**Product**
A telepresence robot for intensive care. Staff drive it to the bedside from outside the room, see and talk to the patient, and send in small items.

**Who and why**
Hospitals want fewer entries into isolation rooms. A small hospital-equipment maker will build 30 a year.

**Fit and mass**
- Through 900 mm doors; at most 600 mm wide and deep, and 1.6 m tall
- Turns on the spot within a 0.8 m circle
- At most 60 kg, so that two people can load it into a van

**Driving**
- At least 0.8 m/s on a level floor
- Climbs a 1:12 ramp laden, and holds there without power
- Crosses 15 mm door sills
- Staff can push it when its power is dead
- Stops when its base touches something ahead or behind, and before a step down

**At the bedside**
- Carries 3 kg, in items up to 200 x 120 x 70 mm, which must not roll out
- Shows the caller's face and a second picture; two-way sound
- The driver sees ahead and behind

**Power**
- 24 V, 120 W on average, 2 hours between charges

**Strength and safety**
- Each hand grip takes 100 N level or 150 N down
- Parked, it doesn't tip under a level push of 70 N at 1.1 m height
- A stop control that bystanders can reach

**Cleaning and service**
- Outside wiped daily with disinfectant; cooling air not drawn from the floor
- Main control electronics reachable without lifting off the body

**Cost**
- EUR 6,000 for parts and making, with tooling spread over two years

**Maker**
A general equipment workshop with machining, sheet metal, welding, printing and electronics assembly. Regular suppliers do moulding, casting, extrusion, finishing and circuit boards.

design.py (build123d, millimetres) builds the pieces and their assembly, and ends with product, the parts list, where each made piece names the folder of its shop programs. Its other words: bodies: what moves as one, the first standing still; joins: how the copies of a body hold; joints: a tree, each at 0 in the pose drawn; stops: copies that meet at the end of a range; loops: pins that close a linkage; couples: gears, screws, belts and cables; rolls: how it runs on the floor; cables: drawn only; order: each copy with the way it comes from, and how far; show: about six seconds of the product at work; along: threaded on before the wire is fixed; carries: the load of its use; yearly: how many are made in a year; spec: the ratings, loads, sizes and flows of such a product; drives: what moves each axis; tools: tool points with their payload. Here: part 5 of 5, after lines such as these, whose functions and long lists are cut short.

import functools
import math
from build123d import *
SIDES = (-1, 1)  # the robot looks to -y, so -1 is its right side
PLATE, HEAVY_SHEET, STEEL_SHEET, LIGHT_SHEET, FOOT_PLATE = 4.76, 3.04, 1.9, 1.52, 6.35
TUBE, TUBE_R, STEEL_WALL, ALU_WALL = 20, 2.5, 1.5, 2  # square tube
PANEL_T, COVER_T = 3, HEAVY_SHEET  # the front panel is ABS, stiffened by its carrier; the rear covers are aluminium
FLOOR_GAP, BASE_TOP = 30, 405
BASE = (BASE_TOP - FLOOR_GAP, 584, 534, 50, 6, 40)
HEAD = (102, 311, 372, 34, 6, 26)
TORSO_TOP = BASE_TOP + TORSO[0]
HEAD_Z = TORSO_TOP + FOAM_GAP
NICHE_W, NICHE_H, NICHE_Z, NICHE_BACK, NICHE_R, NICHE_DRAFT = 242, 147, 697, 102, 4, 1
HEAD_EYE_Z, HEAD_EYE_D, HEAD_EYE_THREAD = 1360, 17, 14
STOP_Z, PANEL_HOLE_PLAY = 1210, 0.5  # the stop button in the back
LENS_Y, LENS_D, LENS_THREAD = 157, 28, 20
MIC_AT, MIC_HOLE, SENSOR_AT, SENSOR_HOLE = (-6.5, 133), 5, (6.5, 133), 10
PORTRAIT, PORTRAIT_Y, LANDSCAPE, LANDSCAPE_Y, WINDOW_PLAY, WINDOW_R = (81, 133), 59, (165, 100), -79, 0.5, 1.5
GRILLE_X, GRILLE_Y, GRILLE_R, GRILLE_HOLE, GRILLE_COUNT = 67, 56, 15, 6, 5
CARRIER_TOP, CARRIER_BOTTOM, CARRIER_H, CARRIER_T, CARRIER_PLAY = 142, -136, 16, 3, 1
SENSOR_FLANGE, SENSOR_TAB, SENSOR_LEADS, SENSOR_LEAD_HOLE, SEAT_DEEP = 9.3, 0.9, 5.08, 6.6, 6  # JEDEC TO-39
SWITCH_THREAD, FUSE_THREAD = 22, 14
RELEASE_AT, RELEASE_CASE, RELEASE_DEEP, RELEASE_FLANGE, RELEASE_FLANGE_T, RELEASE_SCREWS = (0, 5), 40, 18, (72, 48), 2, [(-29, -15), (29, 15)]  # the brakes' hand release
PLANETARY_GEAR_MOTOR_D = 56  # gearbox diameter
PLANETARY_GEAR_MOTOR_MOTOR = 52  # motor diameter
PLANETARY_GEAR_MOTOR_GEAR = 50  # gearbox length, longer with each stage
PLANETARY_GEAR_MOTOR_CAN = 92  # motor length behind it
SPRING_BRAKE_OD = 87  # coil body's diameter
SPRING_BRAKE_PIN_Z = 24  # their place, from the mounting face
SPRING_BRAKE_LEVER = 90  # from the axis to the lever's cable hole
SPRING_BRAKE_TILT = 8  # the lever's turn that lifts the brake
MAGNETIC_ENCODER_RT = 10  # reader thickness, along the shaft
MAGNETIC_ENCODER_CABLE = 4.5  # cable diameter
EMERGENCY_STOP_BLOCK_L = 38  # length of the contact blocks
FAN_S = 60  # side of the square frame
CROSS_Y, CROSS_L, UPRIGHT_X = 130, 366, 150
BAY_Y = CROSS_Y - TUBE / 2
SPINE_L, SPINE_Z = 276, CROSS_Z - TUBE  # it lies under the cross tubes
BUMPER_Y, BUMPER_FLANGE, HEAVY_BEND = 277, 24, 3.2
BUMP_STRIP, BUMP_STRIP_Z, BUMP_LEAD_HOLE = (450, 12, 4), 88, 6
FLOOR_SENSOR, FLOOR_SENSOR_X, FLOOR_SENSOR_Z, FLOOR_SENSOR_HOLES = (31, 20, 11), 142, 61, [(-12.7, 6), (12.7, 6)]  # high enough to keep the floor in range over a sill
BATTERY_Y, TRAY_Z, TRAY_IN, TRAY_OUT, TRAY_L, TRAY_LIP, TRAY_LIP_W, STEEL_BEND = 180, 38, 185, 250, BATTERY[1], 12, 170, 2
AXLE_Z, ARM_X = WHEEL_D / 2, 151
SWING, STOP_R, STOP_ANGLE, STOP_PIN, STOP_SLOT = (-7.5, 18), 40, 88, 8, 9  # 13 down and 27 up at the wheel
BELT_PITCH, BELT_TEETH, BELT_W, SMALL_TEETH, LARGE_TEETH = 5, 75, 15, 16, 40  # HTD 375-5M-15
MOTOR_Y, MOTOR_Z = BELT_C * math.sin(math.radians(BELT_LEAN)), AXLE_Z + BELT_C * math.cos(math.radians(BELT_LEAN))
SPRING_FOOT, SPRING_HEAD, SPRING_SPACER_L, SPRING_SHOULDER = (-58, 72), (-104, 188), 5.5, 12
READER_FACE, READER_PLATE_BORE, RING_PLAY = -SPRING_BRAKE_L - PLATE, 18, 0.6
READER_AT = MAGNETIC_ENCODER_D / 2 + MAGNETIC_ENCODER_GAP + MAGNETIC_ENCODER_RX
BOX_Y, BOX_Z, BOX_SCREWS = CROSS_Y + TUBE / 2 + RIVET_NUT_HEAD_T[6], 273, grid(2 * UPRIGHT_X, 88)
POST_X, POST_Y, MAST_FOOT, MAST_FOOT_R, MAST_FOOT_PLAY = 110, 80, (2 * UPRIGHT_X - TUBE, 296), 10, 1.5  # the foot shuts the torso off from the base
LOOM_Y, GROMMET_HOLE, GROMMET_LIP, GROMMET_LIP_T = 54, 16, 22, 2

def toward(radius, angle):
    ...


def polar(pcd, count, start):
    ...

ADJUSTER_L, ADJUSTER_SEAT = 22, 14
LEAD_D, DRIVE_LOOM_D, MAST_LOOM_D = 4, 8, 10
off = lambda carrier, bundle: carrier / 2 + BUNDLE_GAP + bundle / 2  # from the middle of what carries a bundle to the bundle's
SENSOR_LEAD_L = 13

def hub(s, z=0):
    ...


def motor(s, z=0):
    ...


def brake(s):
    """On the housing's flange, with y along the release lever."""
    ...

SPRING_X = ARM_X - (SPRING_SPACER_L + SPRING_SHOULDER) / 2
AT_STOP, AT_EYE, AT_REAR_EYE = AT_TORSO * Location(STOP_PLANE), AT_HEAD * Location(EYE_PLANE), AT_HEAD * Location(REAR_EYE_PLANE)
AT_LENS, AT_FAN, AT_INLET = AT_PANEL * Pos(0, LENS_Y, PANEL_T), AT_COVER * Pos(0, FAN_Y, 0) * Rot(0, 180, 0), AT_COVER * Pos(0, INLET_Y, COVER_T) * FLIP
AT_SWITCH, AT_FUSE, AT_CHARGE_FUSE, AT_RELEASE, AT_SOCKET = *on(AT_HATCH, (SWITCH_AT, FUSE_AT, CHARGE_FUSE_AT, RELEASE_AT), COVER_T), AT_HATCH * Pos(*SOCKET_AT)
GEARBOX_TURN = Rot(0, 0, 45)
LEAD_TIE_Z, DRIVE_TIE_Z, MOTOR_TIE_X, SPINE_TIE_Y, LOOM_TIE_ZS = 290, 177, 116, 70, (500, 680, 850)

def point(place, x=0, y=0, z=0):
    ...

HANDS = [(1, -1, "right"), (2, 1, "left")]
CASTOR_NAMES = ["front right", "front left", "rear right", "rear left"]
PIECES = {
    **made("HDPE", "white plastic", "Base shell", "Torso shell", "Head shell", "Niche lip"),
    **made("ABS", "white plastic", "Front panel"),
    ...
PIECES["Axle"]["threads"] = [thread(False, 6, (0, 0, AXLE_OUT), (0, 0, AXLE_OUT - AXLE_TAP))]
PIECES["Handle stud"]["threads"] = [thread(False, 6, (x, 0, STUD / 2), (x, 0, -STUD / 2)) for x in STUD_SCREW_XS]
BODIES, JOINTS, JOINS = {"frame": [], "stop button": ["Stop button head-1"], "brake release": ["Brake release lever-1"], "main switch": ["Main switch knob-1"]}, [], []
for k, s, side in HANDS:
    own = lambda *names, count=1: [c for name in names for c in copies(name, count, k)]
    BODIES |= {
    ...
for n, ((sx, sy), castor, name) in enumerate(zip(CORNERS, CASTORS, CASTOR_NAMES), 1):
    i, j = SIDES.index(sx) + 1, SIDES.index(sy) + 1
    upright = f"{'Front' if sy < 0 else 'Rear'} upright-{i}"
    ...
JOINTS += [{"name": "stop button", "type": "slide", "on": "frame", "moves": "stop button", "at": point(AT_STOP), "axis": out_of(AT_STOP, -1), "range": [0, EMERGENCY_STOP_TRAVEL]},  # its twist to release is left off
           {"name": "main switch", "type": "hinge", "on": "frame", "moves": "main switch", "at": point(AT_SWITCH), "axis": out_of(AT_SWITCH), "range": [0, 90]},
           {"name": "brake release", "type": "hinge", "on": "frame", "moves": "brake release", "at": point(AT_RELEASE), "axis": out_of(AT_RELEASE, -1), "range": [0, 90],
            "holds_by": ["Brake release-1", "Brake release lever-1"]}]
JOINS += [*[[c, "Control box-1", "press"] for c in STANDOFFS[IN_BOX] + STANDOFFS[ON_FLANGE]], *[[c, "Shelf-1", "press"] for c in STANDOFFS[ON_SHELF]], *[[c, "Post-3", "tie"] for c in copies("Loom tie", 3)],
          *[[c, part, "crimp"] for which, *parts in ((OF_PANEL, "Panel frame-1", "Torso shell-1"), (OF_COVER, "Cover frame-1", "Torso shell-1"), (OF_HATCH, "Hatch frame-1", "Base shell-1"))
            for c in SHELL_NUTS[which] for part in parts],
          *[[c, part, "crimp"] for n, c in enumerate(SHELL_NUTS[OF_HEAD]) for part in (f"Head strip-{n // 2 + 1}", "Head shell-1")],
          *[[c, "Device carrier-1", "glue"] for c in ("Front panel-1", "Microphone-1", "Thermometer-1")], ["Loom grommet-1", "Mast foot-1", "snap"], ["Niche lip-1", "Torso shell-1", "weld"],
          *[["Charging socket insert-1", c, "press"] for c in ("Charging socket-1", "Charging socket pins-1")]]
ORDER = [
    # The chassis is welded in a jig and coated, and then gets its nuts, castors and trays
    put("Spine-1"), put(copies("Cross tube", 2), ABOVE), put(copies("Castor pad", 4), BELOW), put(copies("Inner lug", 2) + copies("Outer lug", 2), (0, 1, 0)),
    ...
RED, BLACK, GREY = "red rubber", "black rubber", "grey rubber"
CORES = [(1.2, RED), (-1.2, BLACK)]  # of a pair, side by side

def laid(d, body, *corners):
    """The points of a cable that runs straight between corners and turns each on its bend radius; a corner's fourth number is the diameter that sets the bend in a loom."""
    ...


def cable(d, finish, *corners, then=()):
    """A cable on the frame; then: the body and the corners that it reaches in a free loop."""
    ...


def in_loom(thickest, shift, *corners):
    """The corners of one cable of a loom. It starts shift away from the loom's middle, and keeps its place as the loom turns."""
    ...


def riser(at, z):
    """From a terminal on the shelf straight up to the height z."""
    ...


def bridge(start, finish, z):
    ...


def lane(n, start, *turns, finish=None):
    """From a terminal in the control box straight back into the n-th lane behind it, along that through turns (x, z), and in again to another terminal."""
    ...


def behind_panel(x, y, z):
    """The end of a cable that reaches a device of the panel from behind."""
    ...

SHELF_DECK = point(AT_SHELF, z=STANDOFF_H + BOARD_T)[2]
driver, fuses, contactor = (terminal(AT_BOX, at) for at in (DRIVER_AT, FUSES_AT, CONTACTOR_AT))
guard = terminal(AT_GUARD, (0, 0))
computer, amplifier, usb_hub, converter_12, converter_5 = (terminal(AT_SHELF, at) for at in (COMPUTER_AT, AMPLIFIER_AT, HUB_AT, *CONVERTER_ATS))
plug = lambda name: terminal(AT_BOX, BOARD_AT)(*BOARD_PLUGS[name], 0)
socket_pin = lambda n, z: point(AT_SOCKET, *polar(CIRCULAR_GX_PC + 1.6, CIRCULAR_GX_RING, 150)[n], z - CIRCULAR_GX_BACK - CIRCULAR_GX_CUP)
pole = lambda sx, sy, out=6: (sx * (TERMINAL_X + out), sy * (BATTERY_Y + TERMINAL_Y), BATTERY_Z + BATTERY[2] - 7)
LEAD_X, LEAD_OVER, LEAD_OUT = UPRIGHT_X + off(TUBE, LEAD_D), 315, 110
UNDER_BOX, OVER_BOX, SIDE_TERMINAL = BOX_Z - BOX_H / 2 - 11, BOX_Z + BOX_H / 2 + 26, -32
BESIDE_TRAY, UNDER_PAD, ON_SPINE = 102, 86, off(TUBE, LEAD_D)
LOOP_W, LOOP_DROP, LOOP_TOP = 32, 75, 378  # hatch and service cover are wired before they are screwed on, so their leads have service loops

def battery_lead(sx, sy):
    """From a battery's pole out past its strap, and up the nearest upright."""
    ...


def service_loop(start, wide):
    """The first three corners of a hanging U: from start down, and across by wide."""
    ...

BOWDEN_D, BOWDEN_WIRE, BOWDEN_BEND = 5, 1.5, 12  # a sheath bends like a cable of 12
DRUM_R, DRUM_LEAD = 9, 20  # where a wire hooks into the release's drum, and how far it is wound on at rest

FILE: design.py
def release_cable(s, side):
    """From the lever on the hatch round the far side of the rear battery, and in a free loop across to the brake; its wire runs from the one lever to the other."""
    entry, below = (point(AT_RELEASE, 8 * s, y, -12) for y in (-RELEASE_CASE / 2, -80 - 4 * s))
    _, y, z = below
    at_brake = lambda z: point(brake(s), 0, SPRING_BRAKE_LEVER, z)
    seat, tip = ADJUSTER_SEAT - READER_FACE, SPRING_BRAKE_PIN_Z - 4
    sheath = cable(BOWDEN_D, BLACK, entry, (*below, BOWDEN_BEND), (-s * 112, y, z, BOWDEN_BEND), (-s * 112, 150, z), then=[f"{side} arm", (0, 94, 165 - 5 * s), (*at_brake(seat + 24), BOWDEN_BEND), at_brake(seat)])
    on_drum = laid(BOWDEN_WIRE, "brake release", point(AT_RELEASE, *toward(DRUM_R, 20 * s - 90 - DRUM_LEAD), -12), entry)[:1]
    on_lever = laid(BOWDEN_WIRE, f"{side} brake lever", at_brake(tip + 8), at_brake(tip))
    return [sheath, {"d": BOWDEN_WIRE, "finish": "steel", "through": on_drum + sheath["through"] + on_lever}]


def bumper_cables(s, name, x, under, *way):
    """The strip and the left floor sensor end at the right one. From there a cable runs under the castor pad, along way, at x over the rear cross tube, and under the box to the board."""
    top, inside = FLOOR_SENSOR_Z + FLOOR_SENSOR[1] / 2, s * (BUMPER_Y - HEAVY_SHEET - FLOOR_SENSOR[2] / 2)
    left, strip, home = (riser((at, inside, top), z) for at, z in ((FLOOR_SENSOR_X, top + 14), (-FLOOR_SENSOR_X, BUMP_STRIP_Z), (-FLOOR_SENSOR_X - 8, top + 22)))
    over = [(x, BAY_Y - 12, 130), (x, CROSS_Y + 6, 130), (x, CROSS_Y + 6, under), (plug(name)[0], CROSS_Y + 6, under)]
    return [cable(3, GREY, *left, *riser((8 - FLOOR_SENSOR_X, inside, top), top + 14)[::-1]),
            cable(2, BLACK, *strip, (0, inside, BUMP_STRIP_Z), (0, s * BUMPER_Y, BUMP_STRIP_Z)),
            cable(LEAD_D, GREY, *home, (-BESIDE_TRAY, s * (BATTERY_Y + 20), UNDER_PAD), *way, *over, *lane(1, plug(name), (plug(name)[0], under))[::-1])]


def drive_cables(s, side):
    """Motor, brake and encoder: under the box, down the rear upright, through a free loop to the swing arm, and along the gearbox."""
    x, loop_x, loop_z, under = s * (UPRIGHT_X - off(TUBE, DRIVE_LOOM_D)), s * (ARM_X - 11), 105, MOTOR_Z - off(PLANETARY_GEAR_MOTOR_D, DRIVE_LOOM_D)

    def lead(d, finish, n, start, turns, out, up, inward, *ending):
        down = in_loom(MAGNETIC_ENCODER_CABLE, (s * out, 0, up), (x, BOX_Y, UNDER_BOX), (x, CROSS_Y, UNDER_BOX), (x, CROSS_Y, 155), (x, 108, 133), (x, 108, loop_z + up))
        along = in_loom(MAGNETIC_ENCODER_CABLE, (s * out, up, 0), (loop_x, 56, loop_z + up), (loop_x, 56, under), (loop_x, MOTOR_Y, under), (s * inward, MOTOR_Y, under))
        run = lane(n, start, *turns, (x + s * out, (turns or [start[::2]])[-1][1]), (x + s * out, UNDER_BOX + up))
        return cable(d, finish, *run[:-1], (*run[-1], MAGNETIC_ENCODER_CABLE), *down[1:], then=[f"{side} arm", *along[:-1], along[-1][:3], *ending])

    tab_z = -PLANETARY_GEAR_MOTOR_GEAR - PLANETARY_GEAR_MOTOR_CAN - 3.5
    tab = lambda sign: point(motor(s) * GEARBOX_TURN, sign * 0.33 * PLANETARY_GEAR_MOTOR_MOTOR, -0.045 * PLANETARY_GEAR_MOTOR_MOTOR, tab_z)
    coil, reader = [point(brake(s), 0, -SPRING_BRAKE_OD / 2 - out, 24.7) for out in (14, -3)], point(hub(s), 0, READER_AT + 12, READER_FACE - MAGNETIC_ENCODER_RT / 2)
    screws = {sign: driver(-s * (15.6 + 3.9 * sign), 24, 12) for sign in SIDES}
    return [*[lead(2.6, finish, 2, screws[sign], [(screws[sign][0], BOX_Z - 17 - 14 * s + 2 * sign)], *place, ARM_X + PLATE + tab_z, tab(-sign * s)) for sign, finish, place in ((1, RED, (0, 2.7)), (-1, BLACK, (-2.6, 0.7)))],
            lead(2.6, BLACK, 1, plug(f"{side} brake"), [(plug(f"{side} brake")[0], BOX_Z - 10 - 17 * s)], 2.6, 0.7, MOTOR_TIE_X - 14, (s * (MOTOR_TIE_X - 14), -55, 140), *coil),
            lead(MAGNETIC_ENCODER_CABLE, GREY, 3, plug(f"{side} encoder"), [], 0, -1.75, MOTOR_TIE_X - 30, *riser(reader, 168)[::-1])]


def up_mast(n, start, turns, place, top):
    """One of four cables round the loom's middle: over the box, through the grommet and up the right rear post to the height top."""
    x, z = polar(MAST_LOOM_D - 4.2, 4, -45)[place]
    y = POST_Y - off(TUBE, MAST_LOOM_D)
    loom = in_loom(4, (x, 0, z), (-POST_X, BOX_Y, OVER_BOX), (-POST_X, LOOM_Y, OVER_BOX), (-POST_X, LOOM_Y, BASE_TOP + 20), (-POST_X, y, BASE_TOP + 55), (-POST_X, y, top))
    return lane(n, start, *[(loom[0][0] if u is None else u, loom[0][2] if v is None else v) for u, v in turns], (loom[0][0], loom[0][2])) + loom[1:]


def feed(n, way, place, top, converter):
    """From the fuse block up the mast to a converter's input."""
    start, finish = fuses(16, way, 12), converter(0, 21, 10)
    run = up_mast(n, start, [(start[0], None)], place, top)
    return cable(4, BLACK, *run, (finish[0] - 9, run[-1][1], top), *riser(finish, top)[::-1])


# Rails
#   24 V, 18 Ah: two 12 V batteries in series, through the 20 A main fuse, the main switch and the battery guard to the fuse block, on 2.5 mm2 cores. The guard sheds every load under 22 V, and closes over 24 V.
#   Charger, 3 A: from the socket through its own 5 A fuse to the batteries' side of the main switch, so the robot charges switched off and is then dead. Its third contact blocks driving.
#   24 V, 15 A: fuse block, contactor, motor driver. Each motor takes 2.2 A at its rated torque and 4.6 A at the driver's limit, on 1.5 mm2 cores.
#   24 V, 5 A: fuse block to the controller board, which makes its own 5 V, 0.5 A for its processor and the encoders.
#   24 V, 3 A, twice: fuse block up the mast to the two converters.
#   12 V, 5 A: converter to the computer (1.3 A) and, through it, the fan and the amplifier.
#   5 V, 5 A: converter to the USB hub, which feeds both screens and both front cameras (1.5 A).
# Loads and inputs
#   Motors: one channel of the motor driver each, on a red and a black core. The board sets direction and duty and reads the current on a 7-core cable.
#   Brakes and the contactor's coil: low-side switches on the board, each on a twin cable with a keyed plug. A brake lifts with 0.83 A and is held with half of that, 5 W.
#   Encoders: the board's counter inputs, on shielded cables.
#   Stop button: its opening contact feeds the contactor's coil and both brakes, so it cuts the drives and sets the brakes while the call goes on. Twin cable up the mast.
#   Brake release: its lever lifts both brakes by Bowden cables, with or without power, so staff can push the robot. Its switch drops the contactor. Twin cable to the board.
#   Bumpers: the strip and both floor sensors of each end lie in series on one input of the board, which then stops the wheels and lets them only back away. A 3-core cable each.
#   Computer: serial line to the board; a display cable to each screen; USB to the hub, the amplifier and the rear camera; the thermometer and the fan on its header.
#   Speakers and microphone: the amplifier, each on a red and a black core.
# Plugs on the controller board: a lead fits only a socket of its own pin-out
#   Supply: JST VH, 2 ways. Stop button: Mini-Fit Jr., 2 ways. Contactor: Micro-Fit, 3 ways. Brakes: Micro-Fit, 2 ways.
#   Brake release, bumpers, encoders and motor driver: JST XH, 2, 3, 4 and 7 ways. Charger's contact and serial line: JST PH, 2 and 3 ways.
# Cables of two or more cores are drawn as their sheath, up to the first terminal and without their plugs
CABLES = [
    # Batteries, main fuse, main switch and charging socket; the leads to the hatch have push-on ends and slack to reach them
    cable(LEAD_D, BLACK, *battery_lead(-1, -1), *battery_lead(-1, 1)[::-1]),
    cable(LEAD_D, BLACK, *battery_lead(1, -1), (LEAD_X, CROSS_Y, LEAD_OVER), (LEAD_X, CROSS_Y, BOX_Z - 21), *lane(2, fuses(-16, -21, 12), (LEAD_X + 9, BOX_Z - 21))[::-1]),
    cable(LEAD_D, RED, pole(1, 1), pole(1, 1, 45), point(AT_FUSE, -40, -50, SIDE_TERMINAL + 14), point(AT_FUSE, -40, 0, SIDE_TERMINAL), point(AT_FUSE, 1 - FUSE_THREAD / 2, 0, SIDE_TERMINAL)),
    cable(LEAD_D, RED, point(AT_FUSE, FUSE_THREAD / 2 - 1, 0, SIDE_TERMINAL), point(AT_SWITCH, 1 - SWITCH_THREAD / 2, 0, SIDE_TERMINAL)),
    cable(LEAD_D, RED, *lane(7, guard(-14, 16, 6), guard(LOOP_W - 14, 0, 6)[::2], (guard(LOOP_W - 14, 0, 0)[0], LOOP_TOP), (0, LOOP_TOP)), point(AT_SWITCH, 0, SWITCH_THREAD / 2 - 1, SIDE_TERMINAL)),
    cable(LEAD_D, RED, *lane(3, guard(14, 16, 6), (fuses(0, 0, 0)[0], guard(0, 0, 6)[2]), finish=fuses(0, 27, 12))),
    cable(2, BLACK, *lane(1, guard(0, 16, 6), (guard(0, 0, 0)[0], BOX_Z + 48), (fuses(-16, 0, 0)[0], BOX_Z + 48), finish=fuses(-16, 21, 12))),
    cable(2.6, RED, *[point(AT_SWITCH, *toward(r, 225), SIDE_TERMINAL) for r in (SWITCH_THREAD / 2 - 1, 35)], *[point(AT_CHARGE_FUSE, 0, y, SIDE_TERMINAL) for y in (-25, 1 - FUSE_THREAD / 2)]),
    cable(2, RED, point(AT_CHARGE_FUSE, FUSE_THREAD / 2 - 1, 0, SIDE_TERMINAL + 4), socket_pin(0, -13), socket_pin(0, 0)),
    cable(2, BLACK, *lane(7, fuses(-16, -7, 12)), (socket_pin(1, 0)[0], socket_pin(1, -15)[1], fuses(0, -7, 0)[2]), socket_pin(1, -15), socket_pin(1, 0)),
    cable(2, GREY, plug("charger"), *service_loop(lane(4, plug("charger"))[-1], -LOOP_W), (plug("charger")[0] - LOOP_W, *socket_pin(2, -15)[1:]), socket_pin(2, -15), socket_pin(2, 0)),
    cable(3, BLACK, *lane(2, plug("release")), *service_loop(point(AT_RELEASE, RELEASE_CASE / 2 + 40 + LOOP_W, 40, -12), LOOP_W), point(AT_RELEASE, RELEASE_CASE / 2 + 40, 0, -12), point(AT_RELEASE, RELEASE_CASE / 2, 0, -12)),
    *[part for _, s, side in HANDS for part in release_cable(s, side)],
    *bumper_cables(-1, "front bumper", -ON_SPINE, UNDER_BOX, (-BESIDE_TRAY, -CROSS_Y, UNDER_PAD), *[(-ON_SPINE, y, SPINE_Z) for y in (-CROSS_Y, BAY_Y - 12)]),
    *bumper_cables(1, "rear bumper", -TUBE, UNDER_BOX - 9, *[(x, BAY_Y - 12, UNDER_PAD) for x in (-BESIDE_TRAY, -TUBE)]),
    # In the control box
    cable(3.5, RED, *lane(3, fuses(16, 7, 12), finish=contactor(8, 9, 28))),
    cable(3.5, RED, *lane(3, contactor(8, -9, 28), finish=driver(-3.9, 24, 12))),
    cable(3.5, BLACK, *lane(6, fuses(-16, 7, 12), finish=driver(3.9, 24, 12))),
    cable(3.5, BLACK, *lane(1, fuses(16, 21, 12), (70, BOX_Z + 38), finish=plug("supply"))),
    cable(3, BLACK, *lane(4, plug("contactor"), (plug("contactor")[0], BOX_Z + 8), finish=contactor(-8, -9, 28))),
    cable(3.5, GREY, *lane(-1, plug("driver"), finish=driver(-35, 0, 9))),
    *[lead for _, s, side in HANDS for lead in drive_cables(s, side)],
    # Up the mast
    feed(4, -7, 1, SHELF_DECK + 44, converter_5),
    feed(5, -21, 2, SHELF_DECK + 53, converter_12),
    cable(3, GREY, *up_mast(4, plug("serial"), [(None, BOX_Z + 10)], 0, SHELF_DECK + 66), *riser(computer(-42, 10, 9), SHELF_DECK + 66)[::-1]),
    cable(4, BLACK, *up_mast(2, plug("stop"), [(-66, BOX_Z + 51), (None, BOX_Z + 49)], 3, STOP_Z - 170), (-80, 62, STOP_Z - 130), point(AT_STOP, 5, -60, -39), point(AT_STOP, 5, 6 - EMERGENCY_STOP_BLOCK_L / 2, -39)),
    # From the shelf
    cable(4, BLACK, *bridge(converter_12(0, -21, 10), computer(-42, 2, 9), SHELF_DECK + 30)),
    cable(4, BLACK, *bridge(converter_5(0, -21, 10), usb_hub(-3, 13, 10), SHELF_DECK + 40)),
    cable(4, GREY, computer(6, 35, 8), computer(6, 58, 8), computer(6, 58, 54), *riser(usb_hub(3, 13, 10), SHELF_DECK + 54)[::-1]),
    cable(3.5, GREY, computer(-14, 35, 8), computer(-14, 58, 8), computer(-14, 58, 74), *riser(amplifier(4, 15, 8), SHELF_DECK + 74)[::-1]),
    cable(5, BLACK, computer(26, 35, 3.5), computer(26, 75, 3.5), computer(38, 75, 115), *behind_panel(9, LANDSCAPE_Y, CARRIER_T - CARRIER_H)),
    cable(5, BLACK, computer(26, 35, 9.5), computer(26, 58, 9.5), computer(26, 58, 215), *behind_panel(9, PORTRAIT_Y, CARRIER_T - CARRIER_H)),
    cable(3.5, GREY, usb_hub(-9, -18, 4), usb_hub(-9, -54, 4), usb_hub(-9, -54, 60), *behind_panel(-9, LANDSCAPE_Y, CARRIER_T - CARRIER_H)),
    cable(3.5, GREY, usb_hub(-9, -18, 11), usb_hub(-9, -38, 11), usb_hub(-9, -38, 170), *behind_panel(-9, PORTRAIT_Y, CARRIER_T - CARRIER_H)),
    cable(3.5, GREY, usb_hub(9, -18, 11), usb_hub(9, -38, 11), usb_hub(9, -38, 270), *behind_panel(0, LENS_Y, PANEL_T - 30)),
    cable(3.5, GREY, usb_hub(9, -18, 4), usb_hub(9, -54, 4), usb_hub(40, -40, 240), (0, -25, TORSO_TOP - 60), (0, -25, HEAD_EYE_Z + 15), point(AT_EYE, 0, 0, -55), point(AT_EYE, 0, 0, -30)),
    cable(3.5, GREY, computer(11, 35, 13), computer(11, 50, 13), computer(11, 50, 240), (0, 25, TORSO_TOP - 60), (0, 25, HEAD_EYE_Z + 15), point(AT_REAR_EYE, 0, 0, -55), point(AT_REAR_EYE, 0, 0, -30)),
    *[cable(1.4, finish, *riser(amplifier(6 * s + apart, -13, 10), SHELF_DECK + 205), *behind_panel(s * GRILLE_X + apart, GRILLE_Y, -5.5)) for s in SIDES for apart, finish in CORES],
    *[cable(1.4, finish, *riser(amplifier(apart - 4, 15, 8), SHELF_DECK + 260), *behind_panel(MIC_AT[0] + apart, MIC_AT[1], -6)) for apart, finish in CORES],
    cable(2.6, GREY, *riser(computer(-42, -12, 9), SHELF_DECK + 100), computer(-42, -50, 150), computer(-42, -50, 260), *behind_panel(*SENSOR_AT, -SEAT_DEEP - SENSOR_LEAD_L)),
    cable(2.4, BLACK, computer(-42, 15, 6), computer(-42, 100, 6), computer(-42, 100, 6 - LOOP_DROP), point(AT_FAN, 0, -FAN_S / 2 - 20 - LOOP_DROP, 4), point(AT_FAN, 0, -FAN_S / 2, 1.3))]


RATIO = LARGE_TEETH / SMALL_TEETH
product = {
    "name": "ICU telepresence robot",
    "yearly": 30,
    "pieces": PIECES,
    "bodies": BODIES,
    "joins": JOINS,
    "joints": JOINTS,
    "stops": [{"joint": f"{side} suspension", "at": at, "between": [f"Stop screw-{k}", f"Outer lug-{k}"]} for k, _, side in HANDS for at in SWING],
    "loops": [{"between": [f"{side} spring rod", f"{side} arm"], "at": [s * SPRING_X, *SPRING_FOOT], "axis": [1, 0, 0]} for _, s, side in HANDS],
    # The belts' true ratio is that of the teeth, 40 to 16, and not that of the pulleys' outlines
    "couples": [{"follows": f"{side} motor", "drive": f"{side} wheel", "between": [f"Motor pulley-{k}", f"Wheel pulley-{k}"], "belt": f"Belt-{k}"} for k, _, side in HANDS]
    + [{"follows": f"{side} brake lever", "drive": "brake release", "ratio": SPRING_BRAKE_TILT / 90, "cable": True} for _, _, side in HANDS],
    # 1.6 N m through the belt at 95%, and twice that at the driver's limit of 4.6 A. The speed is the motor's 230 rpm without load, 0.96 m/s
    # The castors stay down up to a pull of at least 46 N a wheel: the rated torque gives 38 N and a brake 45 N. The board ramps at 0.3 m/s2, backs at 0.3 m/s, keeps to 0.2 m/s both ways at the bedside, and allows the peak only at a wheel that a sill has stopped.
    "drives": [{"joint": f"{side} wheel", "by": [f"Gearbox-{k}", f"Motor shaft-{k}"], "rated": 3.8, "peak": 8, "speed": 230 * 6 / RATIO, "brake": True} for k, _, side in HANDS],
    "rolls": {"along": [0, -1, 0], "wheels": [[f"{side} wheel", f"Tyre-{k}"] for k, _, side in HANDS] + [[f"{name} castor wheel", f"Castor wheel-{n}"] for n, name in enumerate(CASTOR_NAMES, 1)]},
    "tools": [{"on": "Torso shell-1", "at": [0, -NICHE_BACK - 40, NICHE_Z - NICHE_H / 2 - 4], "payload_kg": 3}],
    "carries": [{"on": ["Torso shell-1"], "newtons": 30}],
    "cables": CABLES,
    "order": ORDER,
    "show": [{"light": True, "seconds": 0.5}, {"move": {"roll": 900}, "seconds": 2.2},
             *[{"move": {f"{side} suspension": lift for _, _, side in HANDS}, "seconds": 0.4} for lift in (8, 0)],
             {"move": {"roll": 800, **{f"{name} swivel": 180 for name in CASTOR_NAMES}}, "seconds": 0.7}, {"move": {"roll": 0}, "seconds": 2}],
    "spec": {"grams": 52000, "size": [BASE[1], None, HEAD_Z + HEAD[0]], "volts": 24, "watts": 120, "run_hours": 2,
             "loads": [{"on": "Handle-1", "newtons": 100, "way": [0, -1, 0]}, {"on": "Handle-2", "newtons": 150, "way": [0, 0, -1]}]},
}
